Subject: Robotic pool cleaner for private pools

Hello,

We sell pool equipment through dealers. Their customers keep asking for a corded robotic cleaner that scrubs the floor, the walls and the waterline by itself, with its own pump and filter, so that the pool's plant can stay off. We expect to sell 30,000 a year. It belongs in the middle of the market: cost matters, but it has to outlast the cheap ones.

The pools measure up to 6 × 12 m and 2.5 m deep. The cleaner must run from our existing poolside supply, which gives 24 V DC at 3.5 A and has the stop switch. The supply stands 3 m from the water, beside the middle of a long side. The cord must not get in the cleaner's way.

We need a scrubbed path at least 280 mm wide, a speed of at least 15 m/min, and at least 15 m³ of water an hour filtered to 5 microns. It should hold 1 kg of debris, and keep it in when it leaves the pool.

One person lifts it out by the handle while it is still full of water; reckon with 250 N on the handle. Drained, it may weigh 11 kg at most. Without its cord, and with the handle upright, it must fit a space of 500 × 500 mm, 530 mm high.

It lives in chlorinated or salted water and dries in the sun. The electrics must meet IP68 at full depth. Owners must be able to empty the filter and change the brushes without tools. Our dealers do all other repairs, with hand tools.

Please send us a design with your reasons.

Regards,
Product management, pool equipment

**Design reasoning**

**What the pool and the lift ask for**

Under water the robot weighs almost nothing; the hard moment is the lift. At 9.7 kg the robot itself accounts for 95 N of the 250 N, so 155 N is water and dirt. I load the filter's lid with 190 N, over a fifth more than all of that.

The supply's 84 W must feed both pump and drive. I give the pump 2.7 A and the drive 0.6 A when running, 3.3 A in all.

From the supply to the far corner takes 3 m on land, 8.5 m across the pool and 2.5 m of depth, or 14 m. I choose a cord of 16.8 m.

**Staying on a wall**

A suction skirt could hold the robot to a wall, but it would also keep leaves from the inlets. The filtered water has to leave anyway, so I send it straight out of the top as a jet. A flow of 285 L/min is 4.75 kg/s; through 15 cm² it leaves at 3.2 m/s and pushes with about 15 N. I count on 14 N. Hull, covers, cartridge, rollers and handle flood through vents, so the robot alone would sink with only about 4 N (an estimate). At 24 V, friction of 0.3 would just hold that, before the cord's drag and the weight of any debris. After the cord's loss the jet gives 14 × (16/17.1)² = 12.3 N, and 0.3 of that, 3.7 N, would let it slip. Two blocks of closed-cell foam under the hood, 0.36 L in all, therefore take off 3 N and leave 1 N. Before release they must be trimmed with the robot weighed in salted water, so that it still sinks. A full load is still too much: with 1 kg of sand, some 6 N under water, the brushes need friction of 7/12.3, or 0.6, and more against the cord's drag. Softer fins, which may wear faster, must be worked out and pass a test on wet tile.

The impeller has three blades, is 62 mm across, and turns in a venturi with about 1.5 mm of tip gap. Against 7 kPa it does 33 W of useful work and needs about 0.16 N m at 2,800 rpm. Seals and bearing bring that to 0.18 N m, and the motor is rated at 0.2.

**One motor for two brushes**

A motor for each side would steer the robot, but needs a second gearbox, bearing and pair of shaft seals. I use one 42 mm gearmotor and let the handle do the steering.

The motor drives a 14-tooth pulley on the left. A toothed track passes round it and both 18-tooth roller ends, and the roller tubes carry the torque to the right track. Run straight to the rollers, the track would touch the pulley over only 44°, less than two teeth. Two idlers on each side press it inward and raise this to 154°, or six teeth. They also stretch the track by 1.4 %, so there is no other tensioner.

At 72 rpm the brushes turn at 72 × 14/18 = 56 rpm, which is 16.9 m/min on their 96 mm diameter. Jet and weight press the robot down with 15 N. Even with friction of 1, that asks for 15 × 0.048 × 14/18 = 0.56 N m at the pulley. The motor gives 2.7 N m rated, so grip runs out first; the rest covers fins and bearings.

The robot rolls on its brushes. The tracks' lower run and the feet of the lid's clips lie about 10 mm above the floor, some 2 mm lower than the lid's keels, so on a ledge they touch first.

Brushes, rollers and tracks share the 500 mm width. From the middle outward come 161 mm of brush, a 12 mm gap, 26 mm of track and the cover, which ends at 217.5 mm.

**A filter on both sides of the motors**

A filter with upright panels 179 mm high, set below the 136 mm high motor box, would raise the box by 116 mm and the roof to 432 mm. That leaves under 100 mm for the handle. So the cartridge has two towers, one in front of the box and one behind, joined by a saddle under it.

Each tower holds a pleated panel of 0.33 m². Flat screens of the same outline would give 0.1 m² in all, and nearly seven times the water speed through the medium.

Water enters two slots of 108 × 20 mm in the lid at 1.1 m/s and lifts their rubber flaps. When the robot leaves the pool these flaps shut, and the filtered water runs out through barred windows in the end walls. Rubber flaps close those windows against the pump's suction.

**Keeping the electrics dry**

Both motors and the board share one PBT-GF30 box, closed by one O-ring. Two shafts and one sealed plug are the only other ways in. The 3 mm O-ring cord is squeezed by a quarter. Each shaft is 316 stainless and has its own ball bearing and two lip seals with grease between them.

The gearmotor turns the drive shaft through a cross pin in a slotted hub, which allows 0.3 mm of misalignment. Rollers, idlers and pulleys run in the pool on ten bought acetal bearings with glass balls, without grease.

**A handle that lifts and steers**

Welded plastic shells alone would put the lift on their seams. A 25 × 1.5 mm tube of 6063-T6 therefore runs from arm to arm. With 250 N in the middle of the 411 mm between the pivots it bends with 26 N m, or 42 MPa.

Each arm turns on an acetal bush in a slider. The sliders lock in the middle or 40 mm to either end. At opposite ends they set the floating handle 11° askew, which steers the robot along the waterline.

**Materials and moulds**

At 30,000 a year, injection moulding suits nearly every plastic piece. The outer shells are ASA for the sun, mostly 2.8 mm thick; cartridge and lid are ABS, and wheels and sliders acetal. One mould makes both side covers, and the two pulleys differ only in the pin for their bore. Edges where mould halves shut on each other lean by 3°.

Brushes and tracks are moulded TPU, and flaps EPDM. The roller tubes are sawn from extruded PVC, whose profile includes screw ports and brush grooves. Bracket and heat plate are stamped; the shafts are turned, milled and ground.

**Cord and leads**

The floating cord has a foamed jacket and is 10 mm thick. A 7 mm lead joins it to the robot, entering through the right side under the slider. A crimped collar passes any pull to the side plate, not to the plug. Inside the box, three unlike connectors prevent a wrong connection. The pump's leads are 220 mm long, so that the cover can stand beside the box while they are plugged in.

**Assembly and repair**

The motor unit is closed and air-tested first. The foam is glued into the hood, and the unit hung under it with four screws. Side plates and end walls follow, then sliders, pulleys, rollers and tracks. The idlers go in last and stretch the tracks. Side covers are screwed on from inside with an angle driver; then come lead, cartridge, lid and handle.

The owner frees two clips to take out lid and filter. Each brush is a sheet that wraps round its tube and snaps into a groove. The motor unit's nose passes through the left side plate, so a dealer must take off that side's running gear to remove the unit.

**Check against the brief**

- Path of 280 mm: met, 322 mm.
- Speed of 15 m/min: not yet shown. I calculate 16.9 m/min at rated motor speed and about 16 after the cord's loss of 1.3 V, but fins that bend by 3 mm bring that down to 15. Their bend must be measured under load; if it is more, the pulley needs another tooth. Slip on walls is to be tested.
- Flow of 15 m³/h: 17.1 by calculation at 24 V, and about 16 after the cord's loss; to be tested. The pump motor has only a tenth of its torque in hand.
- Filtering to 5 microns: missed for a small share. The panels do it, but vents let a little water past them. The vents stay open for air: even at the pump's full 7 kPa, or 3.7 m/s, their 46 mm² pass only 0.6 of the 16 m³/h. Drains in the side plates, of 240 mm², would pass up to 3.2 more, so there are none; the windows in the end walls lie lower and drain the same room. Whether all air escapes, and the other 15.4 m³/h is filtered, is to be tested. The miss stays open until the vents get valves that pass air but shut against water.
- Debris of 1 kg, kept in: to be tested.
- Lift of 250 N: met for the bar, with 42 MPa against a yield of about 170. Each bush carries 125 N some 24 mm out from its socket, which gives about 25 MPa; new acetal yields at about 60, but fatigue and ageing aren't in that sum. Bushes, arm sockets, sliders and cover slots are to be tested, and lid and clips with their 190 N.
- Mass of 11 kg: met. The rating is 9.5 kg; the pieces add up to about 9.7.
- Space: met, 442 × 432 × 478 mm with the handle upright.
- Supply: I estimate 3.3 A of 3.5 A in normal running, which must be confirmed by measurement. At its rated 20 W the drive alone needs more than 0.8 A, so the controller must then ease the pump, which weakens the jet; this is to be tested.
- Cord: length met, 16.8 m against 14 m. That it stays clear is to be tested.
- IP68, and a longer life than the cheap ones in chlorinated or salted water and sun: to be tested. The shafts aren't hardened under the seals, so a hard coating there must be worked out.
- Floor, walls and waterline: missed on walls with 1 kg of debris at friction of 0.3, where 3.7 N of grip can't hold 7 N. Empty, the robot asks for only 1 N and the cord's drag; that and the rest are to be tested. With one drive motor, coverage depends on handle and cord.
- Filter and brushes without tools: met for the filter. The brushes need no tools either, but the effort of snapping them in and out is to be tested.
- Dealer repairs with hand tools: met by exchanging units, since the handle is welded and the pump's bearing bonded in. Tracks and motor unit take long.
- Cost: not costed; moulds, bought parts and assembly must be priced before release.

One more weak spot is the track at peak torque. I estimate 21 mm of stretch, and its teeth ride out at 23 mm. Whether they hold must be tried with a jammed brush.

The model still lacks the softer brush fins, the valves in the vents and the hard coating on the shafts.

design.py (build123d, millimetres) builds the pieces and their assembly, and ends with product, the parts list, where each made piece names the folder of its shop programs. Its other words: bodies: what moves as one, the first standing still; joins: how the copies of a body hold; joints: a tree, each at 0 in the pose drawn; after: joints that move first; holds_by: the pair that keeps a setting, or hand, or load; stops: copies that meet at the end of a range; loops: pins that close a linkage; couples: gears, screws, belts and cables; rolls: how it runs on the floor; springs: their two ends; cables: drawn only; order: each copy with the way it comes from, and how far; show: about six seconds of the product at work; along: threaded on before the wire is fixed; in_place: wound, tied or threaded where it sits; limbs: a latch, tab or flap that bends as part of its piece; yearly: how many are made in a year; spec: the ratings, loads, sizes and flows of such a product; turn: leaves its place by turning; drives: what moves each axis; tools: tool points with their payload. Part 1 of 3:

FILE: design.py
"""Tracked robotic pool cleaner. x runs across, y along the travel (front at -y), z up.

Shells are built about the middle of the robot on the floor; side pieces for the right side, and turned half round for the left.
Wheels, shafts and small pieces are built along their own z.
"""
import math
from bisect import bisect
from functools import cache
from itertools import accumulate

from build123d import *


WALL, DRAFT, PLAY = 2.8, 0.7, 0.2  # shell wall, draft in degrees, play between mouldings
SHUT_DRAFT = 3  # of an edge at which the mould's halves shut on each other
RIB_ROOT = 0.7  # radius at a rib's root; between two walls it is half a wall inside, and one wall more outside

# Thread-forming screws: diameter -> pilot hole, clearance hole, boss
PILOT = {2.9: 2.3, 3.5: 2.8, 4.2: 3.3, 4.8: 3.8}
CLEAR = {2.9: 3.2, 3.5: 3.9, 4.2: 4.6, 4.8: 5.3}
COARSE = {3.5: 4.2, 4.2: 5}  # clearance holes of screws that stand far apart in two large mouldings
BOSS = {2.9: 6.5, 3.5: 7.5, 4.2: 9, 4.8: 11}

# Hull: half the side outline of the blue rims, as corners (y, z, radius) from the crown down
HULL_TOP, HULL_FOOT = 296, 20
OUTLINE = [(86, HULL_TOP, 42), (160, 188, 40), (161.2, 116, 20), (117, 76, 12), (117, HULL_FOOT, 0)]
RIM_IN, HOOD_X, RIM_OUT = 118, 120, 123  # the rim's inner edge, the hood's end, the rim's outer edge
PROUD = 4  # the rims stand so far above the hood
LIP_ROOM = 0.9  # under their lips, over the hood's crown and slopes: the hood stands on the end walls, and three heights scatter
HOOD_TOP, HOOD_FOOT = HULL_TOP - PROUD, 128
HOOD_SCREWS = [(s * y, z) for s in (1, -1) for y, z in ((45, 285.5), (137.8, 202))]
WELL_R, WELL_FLOOR, WELL_HOLE = 51.6, 282, 72  # sunken seat of the venturi
VENTURI_SCREW_R = 42
VENTURI_SCREWS = [(VENTURI_SCREW_R * math.cos(a), VENTURI_SCREW_R * math.sin(a)) for a in map(math.radians, (45, 135, 225, 315))]
HANGERS, HANGER_Z = [(x, y) for x in (-65, 65) for y in (-27, 27)], 243  # the motor unit hangs here
BLEED_D, BLEED_X = 4, 62  # the hull's air leaves through the roof, under the outlet cover's slots
FOAM_X, FOAM_Y, FOAM_H = (78, 99, 115), (52, 38), 53  # a block in each end of the hood, between its bosses; air passes round it to the roof's vents
BADGE, BADGE_T, BADGE_Z = 34, 0.5, 241.5

# End walls and drain flaps, behind the brushes
END_WALL_Y = OUTLINE[-1][0] - PROUD
DRAIN_WINDOWS, DRAIN_W, DRAIN_Z = (-66, 0, 66), 56, (30, 54)
DRAIN_SLOTS, DRAIN_BAR = 5, 2.5  # bars in each window carry the flap against the suction
DRAIN_PEGS, DRAIN_PEG_Z, DRAIN_FLAP_X = [30 * k for k in range(-3, 4)], 64, 100
FLAP_T, PEG_D = 1.5, 4
FOOT_LAP_X, FOOT_LAP_H, FOOT_LAP_T, FOOT_LAP_LEAD = RIM_IN - 0.5, 6, 1.6, 0.6  # a lap on each end wall backs the hood's foot against the suction
LEDGE_X, LEDGE_Y, LEDGE_Z = 111, 133, 93
TIE_Y, TIE_Z, HULL_BOSS_L = 115, 25.5, 17  # a screw at each foot of an end wall ties the side plates together
HULL_SCREWS = [*HOOD_SCREWS, (TIE_Y, TIE_Z), (-TIE_Y, TIE_Z)]

# Side plates: a tub, deep below and shallow above
TUB_INSETS = (16, 16, 16, 16, PROUD + WALL + PLAY)  # from each edge of the outline
TUB_X, TUB_UPPER_X, TUB_STEP, TUB_R = 170, 155, (172, 195), 7
SOCKET_PLAY = 1  # round six of the cover's bosses; the middle one's close socket and the idlers' posts locate the cover
COVER_SCREWS = [(s * y, z) for s in (1, -1) for y, z in ((85, 45), (110, 128), (72, 248))]
CLIP_Z, CLIP_W, CLIP_HEAD = 72, 20, 10  # the seventh cover screw holds the lid's clip
SCREW_WELL, SCREW_WELL_D = 12, 9.6  # the three lowest screws are sunk so deep
SIDE_BLEED_D, SIDE_BLEED_AT = 3, (20, 287.3)  # lets the air under a side cover into the hull

# The cord leaves through the hole under the right slider; the left hole stays empty
CORD_D, CORD_Z, COVER_HOLE, COVER_HOLE_X = 7, 180, 10.4, 204.5
CORD_WELL_D, CORD_WELL_X, CORD_HOLE, COLLAR_D, COLLAR_L = 20.6, 190, 10, 18, 11  # the side plate's well, and the cord's collar in it
SLEEVE_D, SLEEVE_L = 9.6, 32
FLOATING_CORD_D = 10  # thicker than its black lead: a foamed jacket floats its two cores of 1.5 mm2
SPLICE_D, SPLICE_L, SPLICE_AT, SPLICE_WAY = 13, 112, (236, 62, 170), (-0.25, 1, -0.3)  # the shrunk sleeve in which the black lead meets the floating cord

# Side covers: level sections (z, half length, x of the face, fullness)
COVER_ROWS = [(27, 161, 211, 3.6), (74, 161, 213, 3.6), (113, 161, 211.5, 3.6), (150, 160.6, 208, 3.6), (176, 160.2, 204, 3.6), (187, 158.6, 201.5, 3.6),
              (198, 153.1, 199, 3.6), (230, 131.2, 191, 3.6), (250, 117.5, 184.5, 3.7), (272, 102.4, 175, 3.9), (280, 96.4, 170.5, 4), (287, 89.5, 165, 4.2),
              (292.5, 80.2, 158, 4.4), (295.3, 71, 151, 4.5), (HULL_TOP, 64, 145, 4.5)]
# Fender and wheel cover: upright sections (x, then eleven points y, z round from the nose)
SPAT_ROWS = [(118, 208, 46, 194, 19, 160, 12, 105, 22, 55, 40, 70, 110, 122, 172, 153, 174, 165, 141, 182, 110, 201, 74),
             (165, 206, 46, 192, 21, 160, 15, 105, 24, 58, 40, 73, 102, 116, 150, 147, 153, 161, 126, 180, 101, 199, 72),
             (191, 204, 46, 190, 23, 160, 18, 105, 26, 62, 40, 78, 88, 108, 121, 134, 123, 155, 108, 179, 93, 197, 70),
             (201, 201, 46, 187, 26, 160, 21, 108, 28, 66, 41, 82, 77, 106, 99, 130, 101, 152, 95, 176, 85, 194, 67),
             (211, 187, 48, 177, 35, 156, 30, 112, 33, 74, 43, 90, 64, 110, 74, 129, 77, 148, 75, 167, 71, 182, 61),
             (215.5, 173, 52, 166, 44, 150, 40, 124, 41, 94, 48, 105, 58, 119, 64, 132, 66.5, 145, 67, 157, 65, 169, 60),
             (217.5, 161, 54, 156, 49, 146, 46, 133, 46, 117, 51, 122, 57, 129, 59.5, 136, 61.3, 143, 62, 150, 61, 158, 58)]
FENDER_X, FENDER_Z, ARCH_X, ARCH_Z, SHELF_X, SHELF_Y = 164, 107.5, 200, 93.5, 175, 92  # openings for brush and track
GILL_ARC = [(133, 161.5), (170, 148.5), (191, 113)]  # the scoop in each corner, in plan
GILL_LEDGE = [(170, 167), (143, 168), (105, 184)]  # and its ledge, from the side
CREASE = [(73, 208), (84, 230), (92, 252), (95, 274)]  # styling line, from the side

# Outlet
OUTLET_W, OUTLET_L, OUTLET_R, OUTLET_TOP, OUTLET_EAVE, OUTLET_WALL = 161, 130, 22, 316, 303, 2.4
RECESS_R, FLANGE_T = 52, 2.5
POCKET, POCKET_FLOOR = [(54, 19, 2), (73, 19, 3), (71, 42, 7), (57, 47, 3), (47, 33, 2)], 299
SLOTS, SLOT_W, SLOT_X = (-10, 0, 10), 5.5, (57, 73)
THROAT_R, NOZZLE_R, RING_R, RING_TOP, GUARD_Z, SHROUD_FOOT = 32.3, 22.2, 28, 314.5, 300, 264
GUARD_RINGS, GUARD_BAR = (8, 15), 1.3

# Running gear
AXLE_Y, AXLE_Z = 168, 48
BRUSH_L, BRUSH_R, BRUSH_ROOT_R, FINS, FIN_PITCH = 322, 48, 30, 14, 29.3
TUBE_R, TUBE_BORE_R, PORT_AT, PORT_R, PORT_W = 27.5, 25, 21, 3.4, 10.8  # the tube and its screw ports
GROOVE_MOUTH, GROOVE_W, GROOVE_LIP, GROOVE_FLOOR = 5.2, 6.8, 26, 24.2  # the undercut groove over each port
BRUSH_BORE_R, BRUSH_SEAM, BRUSH_BARB = TUBE_R - 0.3, 1.2, 0.6  # the sheet is stretched by 1 % round its tube
FLOOD_D, FLOOD_AT = 3.6, 19.8  # holes in the roller ends that flood the tube
TRACK_X, TRACK_W, BAND, LUG_H, LUG_W, LUGS = 173, 26, 3, 5, 9.5, 44
TOOTH, PITCH, ROLLER_TEETH, PULLEY_TEETH = (5.2, 3.2, 3.5), 11, 18, 14  # a tooth has root, tip and height
WHEEL_BITE, IDLER_BITE = 0.8, 2  # the track is made short: unstretched, it lies so far inside the toothed wheels and the idlers
ROLLER_R, PULLEY_R = (n * PITCH / 2 / math.pi for n in (ROLLER_TEETH, PULLEY_TEETH))  # pitch radii
PULLEY_Z, IDLER_Y, IDLER_Z, IDLER_R = 124, 60, 104.5, 26
STUB_D, STUB_WALL = 12, 2.4  # the guide pulley's journal on the side plate
WET_BORE, WET_D, WET_W, WET_SHOULDER = 15, 28, 7, 18.6  # bearing 6902
ROLLER_BEARING_X, PULLEY_BEARING_X, IDLER_BEARING_X = 191, 184, 182.5  # the bearings' inner faces
END_WEB, TIGHT, BEAD = 3, 0.08, 0.3  # floor of a roller end; interference of a bearing in plastic, and the bead that it snaps behind
POST_PLAY, END_PLAY, POST_TIE = 0.15, 0.3, 12  # of a wet bearing on its post and along it; an idler's post reaches so far into the cover

# Handle: built upright about its pivot
PIVOT_Z, HANDLE_LEAN, GRIP_Z = 217, 33, 218
HANDLE_SWING = 88.5  # either way from upright, until the arms lie on the side covers
SEAM_X, GRIP_X, GRIP_D, GRIP_END_D, HANDLE_WALL, LAP = 181, 57, 29, 35, 2.5, 3
# Floats: (x, half width, z of keel, widest line, crown, fullness above and below)
FLOAT_ROWS = [(SEAM_X, 53, 194, 206, 260.5, 2.1, 2.4), (130, 51.5, 195, 206.5, 259.3, 2.1, 2.4), (96, 45, 195.8, 208, 253.5, 2.1, 2.4), (79, 39, 196.3, 210, 247, 2.1, 2.4),
              (64, 31, 197, 213, 241, 2, 2.2), (59, 25, 198.2, 216, 238.3, 2, 2), (GRIP_X, 19.5, 199.7, 217.5, 236.6, 2, 2)]
# Arms: level sections (z, half width, x of the inner face, x of the ridge, fullness)
ARM_ROWS = [(0, 10.5, 201.5, 215, 2.6), (35, 17.5, 201.5, 218, 2.5), (75, 26, 199, 219.5, 2.4), (125, 37, 193.5, 218, 2.3), (163, 45, 187.5, 215.5, 2.2), (192, 51.5, 181.5, 213.5, 2.2),
            (206, 53.2, SEAM_X, 213.5, 2.2), (224, 50.5, SEAM_X, 212.5, 2.2), (240, 42.5, SEAM_X, 209, 2.2), (251, 31, SEAM_X, 201.5, 2.2), (257.5, 18.5, SEAM_X, 192.5, 2.1), (260, 9, SEAM_X, 185.5, 2)]
FLOOD_WAY, FLOOD_WAY_Z = (60, 38, 17), 222  # through the foam: it floods the grip and trims the lift
AIR_VENT = (8, 4)  # a slot in each arm's crown, the handle's highest place
BAR_D, BAR_WALL, BAR_X = 25, 1.5, 202  # a tube runs from arm to arm and carries the lift
GRIP_SPIGOT, GRIP_KEY = (30.6, 6), (4, 1.2)  # keys clock each float, and so its arm
LINER_T, LINER_SEATS = 2.2, (40, 75, 110, 145, 180)  # heights of the ledges behind the liner
LINER_FIELD = [(4, 28), (16, 85), (15, 125), (0, 172)]  # the pointed field in the arm's inner face: half width, z
FLOAT_CREASE = [(33, 209), (29, 219), (21.5, 229), (11, 236)]  # the crescent in the float's nose, seen along the grip
HUB_D, HUB_X = 22.5, (192, 216)
BUSH_D, BUSH_HEAD_D, BUSH_HEAD_X = 11.5, 14.6, (208, 211)
SOCKET_X, BUSH_FLATS, BUSH_FLATS_L = (172, 182), 8.8, 4  # where the bush sits in the slider
WAIST_D, WAIST_X = BUSH_D + 0.8, 205.5  # where the hub bears on its bush
SLIDE, SLIDER_W, SLIDER_Z, SLIDER_X, SPIGOT_D = 40, 24, (-14, 9), (162.5, 176.7), 14.6
DIAGONAL = math.degrees(math.asin(SLIDE / WAIST_X))  # of the handle, with the sliders at opposite ends
SLOT_FLOOR_X, SLOT_POCKET, SLOT_L = 180, (136, 26), 102
LOCK_X, LOCK_T, LOCK_LIFT, LOCK_TOP, LUG = 165, 3, 5, 268, (6, 3)
BUTTON_W, BUTTON_Z, BUTTON_X, BUTTON_POCKET_TOP = 15, (236, 254), 181, 276
LOCK_STEM = BUTTON_W + 8
SPRING_D, SPRING_WIRE, SPRING_Z, SPRING_L, SPRING_FREE = 8, 0.6, 257, 18, 24

# Motor box
BOX_X, BOX_Y, BOX_FOOT, BOX_TOP, BOX_WALL, BOX_DRAFT = 139, 44, 86, 222, 3.5, 0.6
BOX_FLANGE, BOX_FLANGE_T, SEAL_CORD = 11.5, 4.2, 3
BOX_SCREWS = [*((x, y) for x in range(-120, 121, 60) for y in (-51, 51)), *((x, y) for x in (-146, 146) for y in (-23, 23))]
NOSE_D, NOSE_X, NOSE_BEARING_X, NOSE_SEAL_X = 32, 169.5, 147, 154.5  # where the drive shaft leaves
STEP_X, STEP_Y, STEP_Z = 66, -2, 120  # the stepped corner with the cord's plug
PLUG_AT, PLUG_D, PLUG_HEAD = (90, 21), 19, (34, 9)
PLUG_GROOVE_D, PLUG_GROOVE_Z, PLUG_PINS = 15.4, (2.6, 5.9), ((-3, 2.4), (3, 3.2))  # unlike pins key the plug
DRIVE_SEAL_D, PUMP_SEAL_D, SEAL_W, SEAL_TIGHT = 26, 22, 7, (0.35, 0.08)  # two lip seals on each shaft, with grease between them; their drafted seat is so tight at floor and mouth
DRIVE_BEARING, PUMP_BEARING = (15, 24, 5), (10, 22, 6)  # 6802 and 6900: wider in the bore than the seals' tracks, which they pass without touching
CLASP_SCREWS, CLASP_X, CLASP_W, CLASP_T, CLASP_CORD_Z = (114, 128), (100, 137), 16, 3, 90

# Track drive
GEAR_X, GEAR_D, GEAR_L, GEAR_CAN = -112, 42, 50, 67
GEAR_BOSS, GEAR_PCD, GEAR_SCREW_HOLE, GEAR_SHAFT, GEAR_TAG_Y = 25, 32, 4.5, 8, 14  # face of a 42 mm planetary gearbox
GEAR_SCREWS = [(a * GEAR_PCD / 2 / math.sqrt(2), b * GEAR_PCD / 2 / math.sqrt(2)) for a in (-1, 1) for b in (-1, 1)]
BRACKET_T, BRACKET_W, BRACKET_FOOT, BRACKET_DROP, BRACKET_RISE = 2.5, 66, 20.5, 23, 24
BRACKET_SCREWS = [(13, -26), (13, 26)]
SHAFT_X, PULLEY_HUB_X, SHAFT_END_X = 116, 171, 182
PULLEY_HUB_L = SHAFT_END_X - PULLEY_HUB_X
SHAFT_D, SHAFT_HUB, SHAFT_BORE_L, SHAFT_TIP, SHAFT_FLATS = 12, 17, 18.5, 11, 7
PIN_D, PIN_L, PIN_X, SHAFT_SLOT_L, COUPLING_PLAY = 3, 16, 120.5, 7.5, 0.6  # a cross pin drives the slotted hub, and lets the two shafts be 0.3 out of line
PIN_WALL, PIN_LEAD, PIN_SLOT = 0.6, 0.6, 0.36  # spring pin ISO 8752, as it sits in its drilled hole
CENTRE_HOLE = 1.6  # depth of the lathe's centre
SADDLE_X, STRAP_Y, STRAP_W, STRAP_T = -70, 29, 12, 2.6  # the gearmotor's second support

# Pump
PUMP_D, PUMP_L, PUMP_FLANGE_T, PUMP_SPINDLE = 76, 72, 3, 6
PUMP_SCREWS, PUMP_TAG = [(x, y) for x in (-31, 31) for y in (-31, 31)], (PUMP_D / 2 + 2, 6, -14)
PUMP_SHAFT_Z, PUMP_BEARING_Z, PUMP_SEAL_Z, IMPELLER_Z, PUMP_SHAFT_TOP = 225, 239, 247.5, 265, 277
PUMP_SHAFT_D, PUMP_HUB, PUMP_BORE_L, PUMP_TIP, PUMP_FLAT, PUMP_SET = 8, 13, 11, 7, 2.6, 5
IMPELLER_R, IMPELLER_HUB_R, IMPELLER_THREAD = 31, 7.3, 9
BLADES, BLADE_ARC, BLADE_PITCH, BLADE_T = 3, 84, 48, 2.4

# Control board
BOARD_AT, BOARD_W, BOARD_L, BOARD_T, BOARD_Z = (86, 0), 92, 70, 1.6, 153.5
BOARD_HOLES, BOARD_R, SPACER_L = [(x, y) for x in (-40, 40) for y in (-29, 29)], 3, 4
HEAT_PLATE_T, HEAT_PLATE_R, HEAT_PLATE_HOLE = 1.5, 4, 3.4
# Three unlike headers, so that no plug fits another's: place on the board, pins, pitch, side of a pin, hole
HEADERS = {"Board header": ((-24, 28), 2, 3.96, 1.14, 1.7), "Supply header": ((29, 21), 3, 3.96, 1.14, 1.7), "Drive header": ((-24, -28), 2, 2.5, 0.64, 1)}

# Filter and lid
CARTRIDGE_X, CARTRIDGE_Y, CARTRIDGE_TOP, CARTRIDGE_WALL, CARTRIDGE_DRAFT, TUNNEL_Y = 143, 104.5, 202, 2.3, 1, 46
CARTRIDGE_LEAD = 0.4  # chamfer round its foot
PANEL_L, PANEL_H, PANEL_T, PANEL_WALL, PLEATS = 274.4, 179.2, 19, 2, 60
LID_X, LID_Y, LID_RIB, LID_BEAD, KERB_H, KERB_Y = TUB_X, END_WALL_Y, 26, 1.6, 12, 106.3
FINGER_POCKET, FINGER_TOP = (76, 25.6), 40
SADDLE_GAP = 1  # between the cartridge and the motor box
INLETS, INLET, INLET_TOP, INLET_PEGS = (56, 56), (108, 20), 35, (-44, 0, 44)
CLIP_GAP, CLIP_T, CLIP_FOOT = 4.8, 3, 10.5
CLIP_X = TUB_X - WALL - CLIP_GAP - CLIP_T  # the clip's inner face
LATCH_W, LATCH_H, LATCH_REACH, LATCH_PLAY = 11.4, 9, 4.2, 0.4  # the lid's tooth, which passes through the clip's window

# ---------------------------------------------------------------- features that recur

WAYS = {"+X": (1, 0, 0), "-X": (-1, 0, 0), "+Y": (0, 1, 0), "-Y": (0, -1, 0), "+Z": (0, 0, 1), "-Z": (0, 0, -1)}
CUT, KEEP = Mode.SUBTRACT, Mode.INTERSECT


def tan(degrees):
    return math.tan(math.radians(degrees))


def peg(at, way, d, length, draft=DRAFT):
    """A boss or cored hole, d across at its root, that narrows along its way."""
    plane, tip = Plane(at, z_dir=WAYS.get(way, way)), d / 2 - length * tan(draft)
    return Solid.make_cone(d / 2, tip, length, plane) if draft else Solid.make_cylinder(d / 2, length, plane)


def pilot(at, way, d, deep):
    """The cored hole for a thread-forming screw of diameter d."""
    return peg(at, way, PILOT[d] + deep * tan(0.6), deep, 0.6)


def block(xs, ys, zs, way=None, draft=DRAFT):
    """A rib or pocket between these limits; with a way, it narrows along it."""
    spans = [sorted(s) for s in (xs, ys, zs)]
    if not way:
        return Solid.make_box(*(b - a for a, b in spans), Plane(tuple(a for a, _ in spans)))
    middle, half = Vector(*((a + b) / 2 for a, b in spans)), Vector(*((b - a) / 2 for a, b in spans))
    out = Vector(WAYS[way])
    length = 2 * abs(half.dot(out))
    plane = Plane(middle - out * length / 2, (0, 1, 0) if "X" in way else (1, 0, 0), out)
    return drawn(plane, oblong(2 * abs(half.dot(plane.x_dir)), 2 * abs(half.dot(plane.y_dir))), length, draft)


def oblong(w, h, r=0, at=(0, 0)):
    """Corners (u, v, radius) of a rectangle, anticlockwise."""
    return [(at[0] + a * w / 2, at[1] + b * h / 2, r) for a, b in ((1, -1), (1, 1), (-1, 1), (-1, -1))]


def inset(corners, by):
    """Anticlockwise corners moved inward, all edges alike or each edge (from its corner to the next) by its own amount."""
    by, out = by if isinstance(by, list) else [by] * len(corners), []
    for k, (u, v, r) in enumerate(corners):
        before, after = corners[k - 1], corners[(k + 1) % len(corners)]
        a, b = Vector(u - before[0], v - before[1]).normalized(), Vector(after[0] - u, after[1] - v).normalized()
        turn = a.cross(b).Z
        p = Vector(u, v) + (b * by[k - 1] - a * by[k]) / turn
        out.append((p.X, p.Y, r and max(r - math.copysign(1, turn) * (by[k - 1] + by[k]) / 2, 0.3)))
    return out


def contour(plane, corners):
    """The closed line through corners (u, v, radius) on a plane."""
    spots, bends, edges = [Vector(c[0], c[1]) for c in corners], [], []
    for k, (p, corner) in enumerate(zip(spots, corners)):
        a, b = (spots[k - 1] - p).normalized(), (spots[(k + 1) % len(spots)] - p).normalized()
        half, r = math.radians(a.get_angle(b)) / 2, corner[2]
        bends.append((p + a * (r / math.tan(half)), p + (a + b).normalized() * (r / math.sin(half) - r), p + b * (r / math.tan(half))))
    for (start, middle, end), following in zip(bends, bends[1:] + bends[:1]):
        if (start - end).length > 1e-6:
            edges.append(Edge.make_three_point_arc(start, middle, end))
        if (following[0] - end).length > 1e-6:
            edges.append(Edge.make_line(end, following[0]))
    return plane.from_local_coords(Wire(edges))


def drawn(plane, corners, length, draft=DRAFT):
    """Corners extruded from a plane along its normal (against it, if length is negative), narrowing by the draft."""
    if not draft:
        return Solid.extrude(Face(contour(plane, corners)), plane.z_dir * length)
    return Solid.make_loft([contour(plane, corners), contour(plane.offset(length), inset(corners, abs(length) * tan(draft)))], ruled=True)


def turned(points):
    """Points (radius, z) revolved about z."""
    return Solid.revolve(Face(Wire.make_polygon([(r, 0, z) for r, z in points])), 360, Axis.Z)


def spun(corners):
    """Corners (radius, z, radius of the corner) revolved about z."""
    return Solid.revolve(Face(contour(Plane.XZ, corners)), 360, Axis.Z)


def corner_r(wall, inward):
    """The radius of a shell's corner, so far in from its outer face."""
    return 1.5 * wall - inward


def lies_at(edge, axis, at):
    """Whether it lies in the plane across that axis."""
    return all(abs((edge @ t).dot(axis.direction) - at) < 0.01 for t in (0, 0.3, 0.7, 1))


def creases(shape, inside=False):
    """The sharp outside edges of a shape, or its sharp inside corners."""
    met, found = {}, []
    for face in shape.faces():
        for edge in face.edges():
            normal = face.normal_at(edge @ 0.5)
            other = met.setdefault(edge, normal)
            if normal.get_angle(other) > 40 and (normal.cross(other).dot(edge % 0.5) < 0) == inside:
                found.append(edge)
    return ShapeList(found)


def roots(shape, axis, at):
    """The sharp inside corners that lie in the plane across that axis."""
    return creases(shape, inside=True).filter_by(lambda e: lies_at(e, axis, at))


def rounded(shape, radius, open_end):
    """With its outside edges rounded, all but those at the height of its open end."""
    return shape.fillet(radius, [e for e in creases(shape) if not lies_at(e, Axis.Z, open_end)])


def ring_of(shape, count, start=0):
    return [shape.rotate(Axis.Z, start + 360 * k / count) for k in range(count)]


def both_ends(*shapes):
    """Each shape at the rear, and its mirror image at the front."""
    return [*shapes, *(s.mirror(Plane.XZ) for s in shapes)]


def side_plane(x):
    """Sketches of the side view: u is y, v is z."""
    return Plane.YZ.offset(x)


def level(z):
    return Plane.XY.offset(z)


def arch(plane, half, high, n, lean=0.0):
    """Half a superellipse over the plane's x axis; n is 2 for an ellipse, and more for a fuller one. Its feet lean in by that slope."""
    turns = [k * math.pi / 400 for k in range(401)]
    rise = [math.sin(t) ** (2 / n) if 0 < k < 400 else 0 for k, t in enumerate(turns)]
    lean *= abs(high)
    fine = [Vector((half - lean * r) * math.copysign(abs(math.cos(t)) ** (2 / n), math.cos(t)), high * r) for t, r in zip(turns, rise)]
    run = [0, *accumulate((b - a).length + 0.15 * abs(high) * abs(t - s) for a, b, s, t in zip(fine, fine[1:], turns, turns[1:]))]
    spots = [(bisect(run, s := run[-1] * k / 20) - 1, s) for k in range(1, 20)]
    points = [fine[0], *(fine[i] + (fine[i + 1] - fine[i]) * ((s - run[i]) / (run[i + 1] - run[i])) for i, s in spots), fine[-1]]
    ways = [(plane.x_dir * -lean + plane.y_dir * way * high).normalized() * (points[1] - points[0]).length for way in (1, -1)]
    return Edge.make_spline([plane.from_local_coords(p) for p in points], ways, parameters=list(range(21)), scale=False)


def vault(*arch_sizes):
    """An arch closed by its chord."""
    curve = arch(*arch_sizes)
    return Wire([curve, Edge.make_line(curve @ 1, curve @ 0)])


def even(rows, count):
    """Rows at even steps, on curves that pass through the given ones and never overshoot them."""
    steps = [math.hypot(b[0] - a[0], max(abs(v - u) for u, v in zip(a[1:], b[1:]))) for a, b in zip(rows, rows[1:])]
    rates = [[(v - u) / h for u, v in zip(a, b)] for a, b, h in zip(rows, rows[1:], steps)]
    slopes = [rates[0], *([2 * p * q / (p + q) if p * q > 0 else 0 for p, q in zip(a, b)] for a, b in zip(rates, rates[1:])), rates[-1]]
    out = []
    for i in range(count):
        s, k = i * sum(steps) / (count - 1), 0
        while k < len(steps) - 1 and s > steps[k]:
            s, k = s - steps[k], k + 1
        t, h = s / steps[k], steps[k]
        out.append([(1 + 2 * t) * (1 - t) ** 2 * a + t * (1 - t) ** 2 * h * p + t * t * (3 - 2 * t) * b + t * t * (t - 1) * h * q for a, b, p, q in zip(rows[k], rows[k + 1], slopes[k], slopes[k + 1])])
    return out


def slope(rows, k, column):
    """How fast a column changes with the first one, at row k."""
    a, b = rows[max(k - 1, 0)], rows[min(k + 1, len(rows) - 1)]
    return (b[column] - a[column]) / (b[0] - a[0])


def outer_x(shape, y, z):
    """Where a line along x leaves the shape."""
    return max(point.X for point, _ in shape.find_intersection_points(Axis((0, y, z), (1, 0, 0))))


# ---------------------------------------------------------------- hull

def hull_outline(by, foot=HULL_FOOT):
    """The side outline, moved inward by one amount or by one for each of its five edges, and carried down to foot."""
    by, half = list(by) if isinstance(by, tuple) else [by] * 5, [*OUTLINE[:-1], (OUTLINE[-1][0], foot, 0)]
    return inset([*half[::-1], *((-y, z, r) for y, z, r in half)], [*by[::-1], *by[1:], 0])


def hull_prism(by, x0, x1, draft=0, foot=0):
    return drawn(side_plane(x0), hull_outline(by, foot), x1 - x0, draft)


def hood_holes(side):
    """The pilot holes in one end of the hood; over those in the slopes, the bosses are cored out."""
    return [*(pilot((side * HOOD_X, y, z), (-side, 0, 0), 3.5, 14.5) for y, z in HOOD_SCREWS),
            *(peg((side * HOOD_X, y - math.copysign(1, y), z + 5.4), (-side, 0, 0), 3.2, 14.5) for y, z in HOOD_SCREWS[1::2])]


def hood_well(wall):
    """The sunken seat of the venturi, or with a wall all that lies so far outside it."""
    r, roof, floor, top = WELL_R + wall, HOOD_TOP - wall, WELL_FLOOR - wall, HOOD_TOP - wall + 1
    brim = WELL_R + 6
    return spun([(0, floor, 0), (r - (roof - floor) * tan(5), floor, corner_r(WALL, WALL - wall)), (r, roof, corner_r(WALL, wall)), (brim, roof, 0), (brim, top, 0), (0, top, 0)])


def make_hood():
    with BuildPart() as hood:
        add(hull_prism(PROUD, -HOOD_X, HOOD_X))
        add(hull_prism(PROUD + WALL, -HOOD_X, HOOD_X), mode=CUT)
        split(bisect_by=level(HOOD_FOOT))
        # Bosses for the side plates' screws
        r, long = BOSS[3.5] / 2, HULL_BOSS_L
        for y, z in HOOD_SCREWS:
            boss = drawn(side_plane(HOOD_X), [(y + r, z - r, r - 0.2), (y + r + 0.6, z + 20, 0), (y - r - 0.6, z + 20, 0), (y - r, z - r, r - 0.2)], -long - 2, 0)
            boss &= hull_prism(PROUD + WALL / 2, 0, HOOD_X)
            boss = boss.split(Plane((HOOD_X - long, 0, z), z_dir=(1, 0, tan(1))))
            add([boss, boss.mirror(Plane.YZ)])
        add([*hood_holes(1), *hood_holes(-1)], mode=CUT)
        # Sunken seat of the venturi, with its screw bosses
        add(hood_well(WALL))
        add([peg((x, y, WELL_FLOOR - 1), "-Z", BOSS[3.5], 14) for x, y in VENTURI_SCREWS])
        add([peg((x, y, HOOD_TOP - 1), "-Z", 17.5, HOOD_TOP - 1 - HANGER_Z, 1.5) for x, y in HANGERS])
        fillet(roots(hood.part, Axis.Z, HOOD_TOP - WALL).filter_by(GeomType.CIRCLE), WALL / 2)
        add(hood_well(0), mode=CUT)
        add([peg((x, y, HOOD_TOP), "-Z", 12.5, HOOD_TOP - HANGER_Z - WALL, 1.5) for x, y in HANGERS], mode=CUT)
        add([peg((0, 0, WELL_FLOOR), "-Z", WELL_HOLE, WALL, 0), peg((0, 0, WELL_FLOOR), "-Z", WELL_HOLE + 1.6, 1, 45), *(pilot((x, y, WELL_FLOOR), "-Z", 3.5, 12.5) for x, y in VENTURI_SCREWS),
             *(peg((x, y, HANGER_Z), "+Z", CLEAR[4.2], WALL, 0) for x, y in HANGERS), *ring_of(peg((BLEED_X, 0, HOOD_TOP), "-Z", BLEED_D, WALL, 0), 2)], mode=CUT)
    return hood.part


def make_hood_foam():
    """Closed-cell foam, glued under the roof. The two blocks take 3 N off the robot's weight under water."""
    (x0, x1, x2), (wide, slim) = FOAM_X, FOAM_Y
    half = [(x0, -wide, 0), (x1, -wide, 0), (x1, -slim, 0), (x2, -slim, 0)]
    with BuildPart() as foam:
        add(drawn(level(HOOD_TOP - WALL - FOAM_H), [*half, *((x, -y, r) for x, y, r in half[::-1])], FOAM_H, 0))
    return foam.part


def badge_place():
    (y0, z0, _), (y1, z1, _) = hull_outline(PROUD)[3:5]
    return Location(Plane((0, -y0 - (y1 - y0) * (BADGE_Z - z0) / (z1 - z0), BADGE_Z), (1, 0, 0), (0, z0 - z1, y0 - y1)))


def make_badge():
    with BuildPart() as badge:
        with BuildSketch():
            RectangleRounded(BADGE, BADGE, 1)
        extrude(amount=BADGE_T)
    return badge.part


def tie_hole(side):
    return pilot((side * HOOD_X, TIE_Y, TIE_Z), (-side, 0, 0), 3.5, HULL_BOSS_L - 2.5)


def foot_lap_y():
    """The root of the lap's outer face, just inside the hood's foot."""
    (y0, z0, _), (y1, z1, _) = hull_outline(PROUD + WALL + PLAY)[2:4]
    return y0 + (y1 - y0) * (HOOD_FOOT - z0) / (z1 - z0)


def make_end_wall():
    """The rear one. It turns in under the hood, behind the brush."""
    outside, r, root = Plane.XZ.offset(-END_WALL_Y), BOSS[3.5] / 2, END_WALL_Y - WALL / 2
    pitch = (DRAIN_W + DRAIN_BAR) / DRAIN_SLOTS
    boss = drawn(side_plane(HOOD_X), [(root, TIE_Z - r - 0.2, 0), (TIE_Y + r, TIE_Z - r, r - 0.2), (TIE_Y + r, TIE_Z + r, r - 0.2), (root, TIE_Z + r + 0.2, 0)], -HULL_BOSS_L - 1, 0)
    boss = boss.split(Plane((HOOD_X - HULL_BOSS_L, TIE_Y, 0), z_dir=(1, -tan(2), 0)))
    lap = [(WALL / 2, -FOOT_LAP_T), (WALL / 2, 0), (0, 0), (-FOOT_LAP_LEAD, FOOT_LAP_H), (-FOOT_LAP_T, FOOT_LAP_H), (-FOOT_LAP_T, 0.1 - FOOT_LAP_T)]
    with BuildPart() as wall:
        add(hull_prism(PROUD, -HOOD_X, HOOD_X))
        add(block((-LEDGE_X, LEDGE_X), (END_WALL_Y, LEDGE_Y), (LEDGE_Z - 3.5, LEDGE_Z), "+Y"))  # drip ledge over the flap
        add(hull_prism(PROUD + WALL, -HOOD_X, HOOD_X), mode=CUT)
        add(block((-HOOD_X, HOOD_X), (0, 200), (HULL_FOOT, HOOD_FOOT)), mode=KEEP)
        add(drawn(side_plane(-FOOT_LAP_X), [(foot_lap_y() + y, HOOD_FOOT + z, 0) for y, z in lap], 2 * FOOT_LAP_X, 0))
        add([boss, boss.mirror(Plane.YZ)])
        add([tie_hole(1), tie_hole(-1)], mode=CUT)
        with BuildSketch(outside):
            with Locations([(x, sum(DRAIN_Z) / 2) for x in DRAIN_WINDOWS]), GridLocations(pitch, 0, DRAIN_SLOTS, 1):
                RectangleRounded(pitch - DRAIN_BAR, DRAIN_Z[1] - DRAIN_Z[0], 2)
            with Locations([(x, DRAIN_PEG_Z) for x in DRAIN_PEGS]):
                Circle(PEG_D / 2)
        extrude(amount=WALL, mode=CUT)
    return wall.part


def flap_peg(grip):
    """A rubber tail that is pulled through a hole until its barb stands behind the wall."""
    r = PEG_D / 2
    return turned([(0, 0), (r, 0), (r, -grip), (r + 0.6, -grip), (r + 0.6, -grip - 0.6), (1.4, -grip - 3), (1.1, -grip - 7), (0, -grip - 7)])


def make_drain_flap():
    """Lies flat, its row of pegs along x."""
    with BuildPart() as flap:
        with BuildSketch():
            with Locations((0, 17)):
                RectangleRounded(2 * DRAIN_FLAP_X, 44, 3)
        extrude(amount=FLAP_T)
        with Locations([(x, 0) for x in DRAIN_PEGS]):
            add(flap_peg(WALL))
    return flap.part


def tub(wall=0.0):
    """The side plate's dish, or with a wall the room in it."""
    root, (low, high) = RIM_OUT - 8 * bool(wall), (z - wall * 0.3 for z in TUB_STEP)
    outline = inset([(y, z, r and max(r, TUB_R)) for y, z, r in hull_outline(TUB_INSETS, 0)], wall)
    floor = [(TUB_X, -10, 0), (200, -10, 0), (200, 320, 0), (TUB_UPPER_X, 320, 0), (TUB_UPPER_X, high, TUB_R + wall), (TUB_X, low, TUB_R - wall)]
    body = drawn(side_plane(root), outline, TUB_X + 1 - root) - drawn(Plane.XZ.offset(-200), [(x - wall, z, r) for x, z, r in floor], 400, 0)
    return body.fillet(corner_r(WALL, wall), [e for e in creases(body) if e.center().X > RIM_OUT + 1 and e.center().Z > HULL_FOOT])


def tub_foot():
    """The plane of the side plate's open foot, across which the mould's halves shut."""
    return Plane((HOOD_X, 0, HULL_FOOT), z_dir=(-tan(SHUT_DRAFT), 0, 1))


def tub_face(z):
    """Where the cover's boss at that height stands on the side plate."""
    return TUB_X + SCREW_WELL if z <= CLIP_Z else TUB_X if z < TUB_STEP[0] else TUB_UPPER_X


def bearing_post(root, way, y, z, seat, tie=0):
    """A hollow post from x = root with a shoulder at x = seat, and the journal of a wet bearing beyond it; with a tie, it goes on into a socket."""
    shoulder, journal = abs(seat - root), (WET_BORE - POST_PLAY) / 2
    end, hollow = shoulder + WET_W, 4.5 if tie else 5.2
    tip = [(6.85, end), (6.73, end + tie - 0.8), (6.2, end + tie)] if tie else [(journal - 0.5, end)]
    post = turned([(hollow, 0), (WET_SHOULDER / 2 + shoulder * tan(DRAFT), 0), (WET_SHOULDER / 2, shoulder), (journal, shoulder), (journal, end - 0.5), *tip, (hollow + (end + tie) * tan(DRAFT), end + tie)])
    return post.moved(Location(Plane((root, y, z), z_dir=WAYS[way])))


@cache
def side_plate():
    rail = PIVOT_Z + SLIDER_Z[0] - PLAY
    end = SLIDE + SLIDER_W / 2 + 0.1
    rim = BOSS[4.2] / 2 + 2.2
    with BuildPart() as plate:
        add(hull_prism(0, RIM_IN, RIM_OUT))
        add(hull_prism(tuple(PROUD - room for room in (LIP_ROOM, LIP_ROOM, PLAY, PLAY, PLAY)), RIM_IN - 1, HOOD_X), mode=CUT)  # leaves the lip that laps the hood
        lip = hull_prism(PROUD + WALL + PLAY, RIM_IN, HOOD_X) - hull_prism(PROUD + 2 * WALL + PLAY, RIM_IN, HOOD_X)
        add(lip.split(level(HOOD_FOOT), Keep.BOTTOM))  # with it, a groove for the end walls
        # Ears for the end walls' screws
        r = BOSS[3.5] / 2 + 0.75
        add(both_ends(block((RIM_IN - 1, HOOD_X), (END_WALL_Y, TIE_Y + r), (0, TIE_Z + r))), mode=CUT)
        add(both_ends(drawn(side_plane(HOOD_X), [(TIE_Y, HULL_FOOT - 1, 0), (TIE_Y + r, HULL_FOOT - 1, 0), (TIE_Y + r, TIE_Z + r, 3), (TIE_Y, TIE_Z + 2 * r, 0)], RIM_OUT - HOOD_X, 0)))
        add(tub())
        fillet(roots(plate.part, Axis.X, RIM_OUT), WALL / 2)
        add(tub(WALL), mode=CUT)
        # Posts of the idlers, and wells of the three lowest screws
        add([bearing_post(TUB_X, "+X", y, IDLER_Z, IDLER_BEARING_X, POST_TIE) for y in (IDLER_Y, -IDLER_Y)])
        for y, z in [*COVER_SCREWS, (0, CLIP_Z)]:
            if tub_face(z) > TUB_X:
                add(peg((TUB_X, y, z), "+X", SCREW_WELL_D + 5, SCREW_WELL, 1))
                add(peg((TUB_X - WALL, y, z), "+X", SCREW_WELL_D, SCREW_WELL, 1), mode=CUT)
        fillet(roots(plate.part, Axis.X, TUB_X), WALL / 2)
        # Rail, end stops and back guides of the handle's slider, and the channel of its lock's spring
        reach, gap = (TUB_UPPER_X, SLIDER_X[1]), SPRING_D / 2 + 0.3
        add([block(reach, (-end - 3, end + 3), (rail - 2.2, rail + 0.2), "+X", 0.55), *both_ends(block(reach, (end - 0.2, end + 2), (rail - 1, PIVOT_Z + 5), "+X", 0.55))])
        add([block((TUB_UPPER_X, SLIDER_X[0] - 0.3), (-end - 1, end + 1), (z - 2.4, z), "+X", 0.55) for z in (rail + 2.2, PIVOT_Z + SLIDER_Z[1])])
        fillet(roots(plate.part, Axis.X, TUB_UPPER_X), RIB_ROOT)
        reach, top = (TUB_UPPER_X - 1, LOCK_X - PLAY), SPRING_Z + SPRING_L
        add([block(reach, (-gap - 2.4, gap + 2.4), (top - 0.05, top + 2.2), "+X"), *both_ends(block(reach, (gap, gap + 2), (SPRING_Z - 6, top + 1), "+X"))])
        # Guides that keep the lock in its place while the cover is off
        stem = LOCK_STEM / 2 + 0.3
        add(both_ends(block((TUB_UPPER_X, LOCK_X + LOCK_T - 0.2), (stem, stem + 2), (SPRING_Z - 9, SPRING_Z + 5), "+X")))
        # Sockets for the cover's bosses
        for y, z in [*COVER_SCREWS, (0, CLIP_Z)]:
            bore = (BOSS[4.2] + (SOCKET_PLAY if y else PLAY)) / 2
            socket = turned([(bore, 0), (rim, 0), (rim, 2.5), (bore + 0.8, 2.5), (bore, 1.2)])
            add(socket.moved(Location(Plane((tub_face(z), y, z), z_dir=(1, 0, 0)))))
        # A pocket round the lid's clip, which shuts it like a door: the gap behind the clip is open to the pool, but not to the pump
        wide, top = CLIP_W / 2 + PLAY, CLIP_Z + CLIP_HEAD + PLAY
        add(block((CLIP_X, TUB_X - WALL), (-wide - 2, wide + 2), (HULL_FOOT - 4, top + 2), "-X") - block((CLIP_X, TUB_X - WALL), (-wide, wide), (HULL_FOOT - 6, top), "-X", -DRAFT))
        add([*(peg((tub_face(z), y, z), "-X", COARSE[4.2], WALL, 0) for y, z in COVER_SCREWS), peg((tub_face(CLIP_Z), 0, CLIP_Z), "-X", CLEAR[4.2], WALL, 0),
             *(peg((HOOD_X, y, z), "+X", COARSE[3.5], RIM_OUT - HOOD_X, 0) for y, z in HULL_SCREWS), peg((HOOD_X, *SIDE_BLEED_AT), "+X", SIDE_BLEED_D, RIM_OUT - HOOD_X, 0)], mode=CUT)
        split(bisect_by=tub_foot())
        split(bisect_by=level(HULL_FOOT))
    return plate.part


def make_drive_plate():
    with BuildPart() as plate:
        add(side_plate())
        add(peg((TUB_X, 0, PULLEY_Z), "-X", NOSE_D + PLAY + 0.05, WALL, 0), mode=CUT)  # takes the nose of the motor box
    return plate.part


def cord_well(wall):
    """The well that takes the cord's collar, from so far outside its inner face."""
    foot = TUB_UPPER_X - 5
    return peg((foot, 0, CORD_Z), "+X", CORD_WELL_D + 2 * wall, CORD_WELL_X - WALL + wall - foot, 1)


def make_cord_plate():
    stub, r = SHAFT_END_X - TUB_X - 1, STUB_D / 2
    with BuildPart() as plate:
        add(side_plate())
        add(cord_well(WALL) - tub(WALL / 2))
        add([cord_well(0), peg((CORD_WELL_X, 0, CORD_Z), "-X", CORD_HOLE, WALL, 0)], mode=CUT)
        # The guide pulley turns on this stub, which shares the track's pull with the cover's bearing
        journal = spun([(0, 0, 0), (r + 1, 0, 0), (r + 1, 1, 0), (r, 1, RIB_ROOT), (r - stub * tan(DRAFT), stub + 1, RIB_ROOT), (0, stub + 1, 0)])
        add(journal.moved(Location(Plane((TUB_X - 1, 0, PULLEY_Z), z_dir=(1, 0, 0)))))
        add(peg((TUB_X - WALL, 0, PULLEY_Z), "+X", STUB_D - 2 * STUB_WALL, stub), mode=CUT)
    return plate.part


# ---------------------------------------------------------------- side covers

def cover_dome(wall):
    rows, foot, wires = [], RIM_OUT - 2 - bool(wall), []
    for k, (z, half, x, n) in enumerate(COVER_ROWS):
        flank, face = slope(COVER_ROWS, k, 1), slope(COVER_ROWS, k, 2)
        up = -flank / math.hypot(1, flank)
        rows.append((z - wall * (up if k else -1), half - wall / math.hypot(1, flank), x - wall * min(math.hypot(1, face) + face * up, 1), n))
    for z, half, x, n in even(rows, 38):
        fall = tan(1.2) * (2 * (z - rows[0][0]) / (rows[-1][0] - rows[0][0]) - 1)  # draft of crown and shelf
        wires.append(vault(Plane((foot, 0, z), (0, -1, 0), (fall, 0, 1)), half, x - foot, n, tan(1)))
    return Solid.make_loft(wires)


def spat(wall):
    wires = []
    for x, *flat in even(SPAT_ROWS, 14):
        spots = inset([(y, z, 0) for y, z in zip(flat[::2], flat[1::2])][::-1], wall * 0.9) if wall else [(y, z, 0) for y, z in zip(flat[::2], flat[1::2])][::-1]
        wires.append(Wire([Edge.make_spline([(x - wall * 0.9, y, z) for y, z, _ in spots], periodic=True, parameters=list(range(len(spots) + 1)))]))
    return Solid.make_loft(wires)


def gill(wall):
    """The scoop in a rear corner."""
    a, b, c = (Vector(x - wall * 0.8, y - wall * 0.65, 140) for x, y in GILL_ARC)
    corner = [c, c + (20, -1, 0), Vector(c.X + 20, 175, 140), Vector(a.X - 1, 175, 140), a]
    scoop = Solid.extrude(Face(Wire([Edge.make_three_point_arc(a, b, c), *(Edge.make_line(p, q) for p, q in zip(corner, corner[1:]))])), (0, 0, 75))
    a, b, c = (Vector(130, y - wall * 0.3, z - wall) for y, z in GILL_LEDGE)
    corner = [c, Vector(130, c.Y + 1, 225), Vector(130, a.Y, 225), a]
    return scoop & Solid.extrude(Face(Wire([Edge.make_three_point_arc(a, b, c), *(Edge.make_line(p, q) for p, q in zip(corner, corner[1:]))])), (90, -1.5, -1.5))

def handle_pockets(wall):
    """The recesses of the slider's slot and of the lock's button."""
    (long, high), top = SLOT_POCKET, BUTTON_POCKET_TOP
    foot = PIVOT_Z + high / 2 + 2.6
    pockets = [drawn(side_plane(SLOT_FLOOR_X - wall), inset(oblong(long - 3, high - 2, 10, (0, PIVOT_Z)), -wall), 25, -4),
               drawn(side_plane(LOCK_X + LOCK_T + PLAY + WALL - wall), inset(oblong(BUTTON_W + 4, top - foot, 8, (0, (top + foot) / 2)), -wall), 25, -1.5)]
    return [pocket.fillet(RIB_ROOT + wall / 2, pocket.faces().sort_by(Axis.X)[0].edges()) for pocket in pockets]


@cache
def cover_skin():
    dome = cover_dome(0)
    creases = []
    for s in (1, -1):
        spots = [Vector(outer_x(dome, s * y, z), s * y, z) for y, z in CREASE]
        deep = (-0.3, 0.8, 0.9, 0.1)
        creases.append(Solid.make_loft([Wire.make_polygon([p + (-d, 0, 0), p + (3, -s * 1.5, 0), p + (3, s * 2.5, 0)]) for p, d in zip(spots, deep)]))
    with BuildPart() as skin:
        add(dome)
        add([*both_ends(gill(0)), *creases, *handle_pockets(0)], mode=CUT)
        add(both_ends(spat(0)))
        add(peg((COVER_HOLE_X, 0, CORD_Z), "-X", COVER_HOLE + 3.6, 3.4, -8))
    return skin.part


@cache
def cover_room():
    with BuildPart() as room:
        add(cover_dome(WALL))
        fillet(room.faces().sort_by(Axis.Z)[0].edges().sort_by(Axis.X)[-1], WALL / 2)  # where the shelf meets the face
        add([*both_ends(gill(WALL)), *handle_pockets(WALL)], mode=CUT)
        fillet([e for e in creases(room.part) if e.center().X > TUB_UPPER_X], WALL / 2)  # where gills and pockets meet it
        add(both_ends(spat(WALL)))
    return room.part


@cache
def cover_posts():
    """What stands in the cover's hollow: seven screw bosses, the ribbed journals of rollers and pulley, and the sockets for the idlers' posts."""
    posts = []
    for y, z in [*COVER_SCREWS, (0, CLIP_Z)]:
        deep = outer_x(cover_room(), y, z) - tub_face(z) - 1
        posts.append(peg((tub_face(z), y, z), "+X", BOSS[4.2], 50, -0.55) - pilot((tub_face(z), y, z), "+X", 4.2, deep))
    ribs = ring_of(block((7, 24), (-0.9, 0.9), (TRACK_X + TRACK_W + 1.5, 220), "-Z"), 4, 45)
    for y, z, x in ((AXLE_Y, AXLE_Z, ROLLER_BEARING_X), (-AXLE_Y, AXLE_Z, ROLLER_BEARING_X), (0, PULLEY_Z, PULLEY_BEARING_X)):
        posts.append(bearing_post(221, "-X", y, z, x + WET_W + END_PLAY).fuse(*(rib.moved(Location(Plane((0, y, z), z_dir=(1, 0, 0)))) for rib in ribs)))
    for y in (IDLER_Y, -IDLER_Y):
        at = (IDLER_BEARING_X + WET_W + END_PLAY, y, IDLER_Z)
        posts.append(peg(at, "+X", WET_SHOULDER, 30, -DRAFT) - peg(at, "+X", WET_SHOULDER - 4.4, 30))
    return posts


@cache
def cover_hollow():
    """The room round the posts, with the roots of bosses and sockets rounded."""
    hollow = cover_room().cut(*cover_posts())
    return hollow.fillet(RIB_ROOT, [e for e in creases(hollow) if e.is_closed and e.geom_type != GeomType.CIRCLE and e.center().X > TUB_UPPER_X])


def cover_openings(reach=260):
    """All that is taken off the rim: the joint with the side plate, and the room for brushes and tracks, but not the shelf. Each has its draft."""
    # The edges over brush and track fall outward by the shut-off's draft, and aren't level
    over_track, over_brush = (span / 2 * tan(SHUT_DRAFT) for span in (ARCH_X - FENDER_X, FENDER_X - RIM_OUT))
    fender = [(0, -60, 0), (ARCH_X, -60, 0), (ARCH_X, ARCH_Z - over_track, 8), (FENDER_X + 0.5, ARCH_Z + over_track, 1), (FENDER_X, FENDER_Z - over_brush, 2),
              (RIM_OUT + 0.3, FENDER_Z + over_brush, 8), (RIM_OUT, FENDER_Z + 11.5, 0), (RIM_OUT, 360, 0), (0, 360, 0)]
    shelf = drawn(Plane.XY.offset(-70), [(SHELF_X, -SHELF_Y, 6), (230, -SHELF_Y + 3, 0), (230, SHELF_Y - 3, 0), (SHELF_X, SHELF_Y, 6)], 110, 0)
    return drawn(Plane.XZ.offset(-reach), fender, 2 * reach, 0) - shelf


def cover_windows():
    low, high = BUTTON_Z[0] - PLAY, BUTTON_Z[1] + LOCK_LIFT
    return [drawn(side_plane(SLOT_FLOOR_X), oblong(SLOT_L, SPIGOT_D + 0.8, SPIGOT_D / 2 + 0.2, (0, PIVOT_Z)), -WALL - 1, 0),
            drawn(side_plane(LOCK_X + LOCK_T + PLAY + WALL), oblong(BUTTON_W + 2 * PLAY, high - low, 6, (0, (low + high) / 2)), -WALL - 1, 0),
            peg((COVER_HOLE_X, 0, CORD_Z), "-X", COVER_HOLE, 9, 1.5)]


@cache
def make_side_cover():
    """The same for both sides."""
    with BuildPart() as cover:
        add(cover_skin())
        add(cover_hollow(), mode=CUT)
        add([cover_openings().cut(*cover_posts()), *cover_windows()], mode=CUT)
    return cover.part


# ---------------------------------------------------------------- outlet

def outlet_crown(wall):
    """The outlet cover as one lump, or with a wall the room under it."""
    foot, half = HOOD_TOP - bool(wall), OUTLET_W / 2
    with BuildPart() as crown:
        add(drawn(level(foot), inset(oblong(OUTLET_W, OUTLET_L, OUTLET_R), wall - (HOOD_TOP - foot) * tan(8)), 27, 8))
        roof = [(half + 6, 280, 0), (half + 6, OUTLET_EAVE - 3, 0), (RECESS_R + 3, OUTLET_TOP, 40), (-RECESS_R - 3, OUTLET_TOP, 40), (-half - 6, OUTLET_EAVE - 3, 0), (-half - 6, 280, 0)]
        add(drawn(Plane.XZ.offset(-80), inset(roof, wall), 160, 0), mode=KEEP)
        tops = [f for f in crown.faces() if f.normal_at().Z > 0.7]
        fillet([e for f in tops for e in f.edges() if sum(e in g.edges() for g in tops) == 1], 4.5 - wall)
    return crown.part


def outlet_pockets(wall):
    pockets = [inset(c, -wall) for c in (POCKET, [(x, -y, r) for x, y, r in POCKET[::-1]])]
    return [copy for c in pockets for copy in ring_of(rounded(drawn(level(POCKET_FLOOR - wall), c, 20, -1), OUTLET_WALL / 2 + wall, POCKET_FLOOR - wall + 20), 2)]


def outlet_slots():
    """They go right through, and let out the air that rises from the hood."""
    return [copy for y in SLOTS for copy in ring_of(drawn(level(POCKET_FLOOR), oblong(SLOT_X[1] - SLOT_X[0], SLOT_W, 2, (sum(SLOT_X) / 2, y)), 20, -1), 2)]


def outlet_bowl():
    floor, roof, top = WELL_FLOOR + FLANGE_T, OUTLET_TOP - OUTLET_WALL + 0.05, OUTLET_TOP + 1
    return spun([(0, floor, 0), (VENTURI_SCREW_R + 7, floor, corner_r(OUTLET_WALL, 0)), (RECESS_R + 1.85, roof, OUTLET_WALL / 2), (RECESS_R + 3, roof, 0), (RECESS_R + 3, top, 0), (0, top, 0)])


@cache
def outlet_room():
    with BuildPart() as room:
        add(outlet_crown(OUTLET_WALL))
        add(outlet_pockets(2.3), mode=CUT)
        fillet([e for e in creases(room.part) if e.center().Z > HOOD_TOP], RIB_ROOT)  # where the pockets meet the roof
        add(outlet_bowl(), mode=CUT)
    return room.part


def make_outlet_cover():
    floor, top = WELL_FLOOR + FLANGE_T, OUTLET_TOP + 1
    foot = VENTURI_SCREW_R + 5
    with BuildPart() as cover:
        add(outlet_crown(0))
        add(outlet_bowl().split(level(HOOD_TOP + 2), Keep.BOTTOM))
        add(outlet_room(), mode=CUT)
        add(spun([(0, floor, 0), (37.5, floor, 0), (37.5, floor + FLANGE_T, 0), (foot, floor + FLANGE_T, OUTLET_WALL / 2), (RECESS_R - 0.6, top - 3, 0), (RECESS_R + 1.5, top, 0), (0, top, 0)]), mode=CUT)
        add([*outlet_pockets(0), *outlet_slots(), *(peg((x, y, floor), "+Z", CLEAR[3.5], FLANGE_T, 0) for x, y in VENTURI_SCREWS)], mode=CUT)
    return cover.part


def make_venturi():
    floor, top, bore, waist = WELL_FLOOR, WELL_FLOOR + FLANGE_T, RING_R - 2.3, GUARD_Z + 2
    with BuildPart() as venturi:
        add(turned([(THROAT_R + 1.2, SHROUD_FOOT), (THROAT_R + 2.7, SHROUD_FOOT), (THROAT_R + 3.2, floor), (VENTURI_SCREW_R + 6, floor), (VENTURI_SCREW_R + 6, top), (THROAT_R + 3.2, top),
                    (RING_R + 2.4, 297), (RING_R + 2.2, 308), (RING_R + 0.1, 308), (RING_R, RING_TOP), (RING_R - 2, RING_TOP), (bore, waist), (bore + 0.3, 296.5),
                    (THROAT_R - 0.1, top), (THROAT_R + 0.3, SHROUD_FOOT + 3)]))
        fillet(venturi.edges().filter_by(GeomType.CIRCLE).filter_by(lambda e: abs(e.radius - THROAT_R - 3.2) < 0.01), FLANGE_T / 2)  # both roots of the flange
        add(ring_of(peg((RING_R + 4.6, 0, 308), "-Z", 7.5, 9), 20), mode=CUT)  # finger scallops
        # The guard leaves 15 cm2 open, in gaps under 7 mm; its outermost ring stands up as an inner nozzle
        with BuildSketch(level(waist - 2.5)):
            for r in GUARD_RINGS[::-1]:
                Circle(r + GUARD_BAR / 2)
                Circle(r - GUARD_BAR / 2, mode=CUT)
            Rectangle(2 * bore + 2, GUARD_BAR)
            Rectangle(GUARD_BAR, 2 * bore + 2)
            with PolarLocations(GUARD_RINGS[-1], 4, 45):
                Rectangle(bore + 1 - GUARD_RINGS[-1], GUARD_BAR, align=(Align.MIN, Align.CENTER))
        extrude(amount=5)
        outer = NOZZLE_R + GUARD_BAR
        add(turned([(NOZZLE_R + 0.05, waist - 2.5), (outer - 0.05, waist - 2.5), (outer, waist), (outer - 0.06, 307), (NOZZLE_R + 0.06, 307), (NOZZLE_R, waist)]))
        add([peg((x, y, floor), "+Z", CLEAR[3.5], FLANGE_T, 0) for x, y in VENTURI_SCREWS], mode=CUT)
    return venturi.part


# ---------------------------------------------------------------- handle

def float_section(row, wall=0.0):
    x, half, keel, widest, crown, above, below = row
    plane = Plane((x, 0, widest), (0, 1, 0), (1, 0, 0))
    return Wire([arch(plane, half - wall, crown - widest - wall, above), arch(plane, half - wall, keel - widest + wall, below)])


def float_body(wall, x0, x1):
    """The float between x0 and x1, so far inside its skin."""
    rows = [(SEAM_X + 10, FLOAT_ROWS[0][1] + 0.3, FLOAT_ROWS[0][2] - 0.2, FLOAT_ROWS[0][3], FLOAT_ROWS[0][4] + 0.25, *FLOAT_ROWS[0][5:]), *FLOAT_ROWS]
    rows = [(x + wall * 0.9 * (x < 70), *rest) for x, *rest in rows]
    body = Solid.make_loft([float_section(row, wall) for row in even(rows, 22)])
    return body & block((x0, x1), (-70, 70), (180, 280))


def float_lap(wall):
    """The half lap between float and arm."""
    return Solid.extrude(Face(float_section(FLOAT_ROWS[0], wall)), (LAP, 0, 0))


@cache
def float_skin():
    body = float_body(0, 0, SEAM_X)
    spots = [min((point for point, _ in body.find_intersection_points(Axis((0, y, z), (1, 0, 0)))), key=lambda p: p.X) for y, z in FLOAT_CREASE]
    crease = []
    for p, deep in zip(spots, (-0.3, 0.8, 0.8, -0.3)):
        out = Vector(0, p.Y, p.Z - GRIP_Z).normalized()
        crease.append(Wire.make_polygon([p + (deep, 0, 0), p + (-4, 0, 0) + out * 0.6, p + (-4, 0, 0) - out * 4.5]))
    return body.cut(*both_ends(Solid.make_loft(crease))) + float_lap(HANDLE_WALL / 2 + 0.05)


@cache
def float_room():
    (d, _), (wide, high) = GRIP_SPIGOT, GRIP_KEY
    keyways = block((GRIP_X - 1, GRIP_X + 4), (-d / 2 - high - 0.1, d / 2 + high + 0.1), (GRIP_Z - wide / 2 - 0.05, GRIP_Z + wide / 2 + 0.05))
    return float_body(HANDLE_WALL, 0, SEAM_X + LAP + 1) + (peg((GRIP_X - 1, 0, GRIP_Z), "+X", d + 0.1, 5, 0) + keyways)


def make_float():
    with BuildPart() as shell:
        add(float_skin())
        add(float_room(), mode=CUT)
    return shell.part


def make_float_core():
    # Closed-cell foam
    with BuildPart() as core:
        add(float_body(HANDLE_WALL + 0.4, GRIP_X + 9, SEAM_X + LAP - 0.5))
        add(drawn(side_plane(SEAM_X + LAP), oblong(*FLOOD_WAY, (0, FLOOD_WAY_Z)), GRIP_X - SEAM_X, 5.2), mode=CUT)
        add(peg((GRIP_X, 0, GRIP_Z + 0.5), "+X", BAR_D + 2, SEAM_X - GRIP_X + LAP, -1), mode=CUT)  # room for the bar, and for the air over it
    return core.part
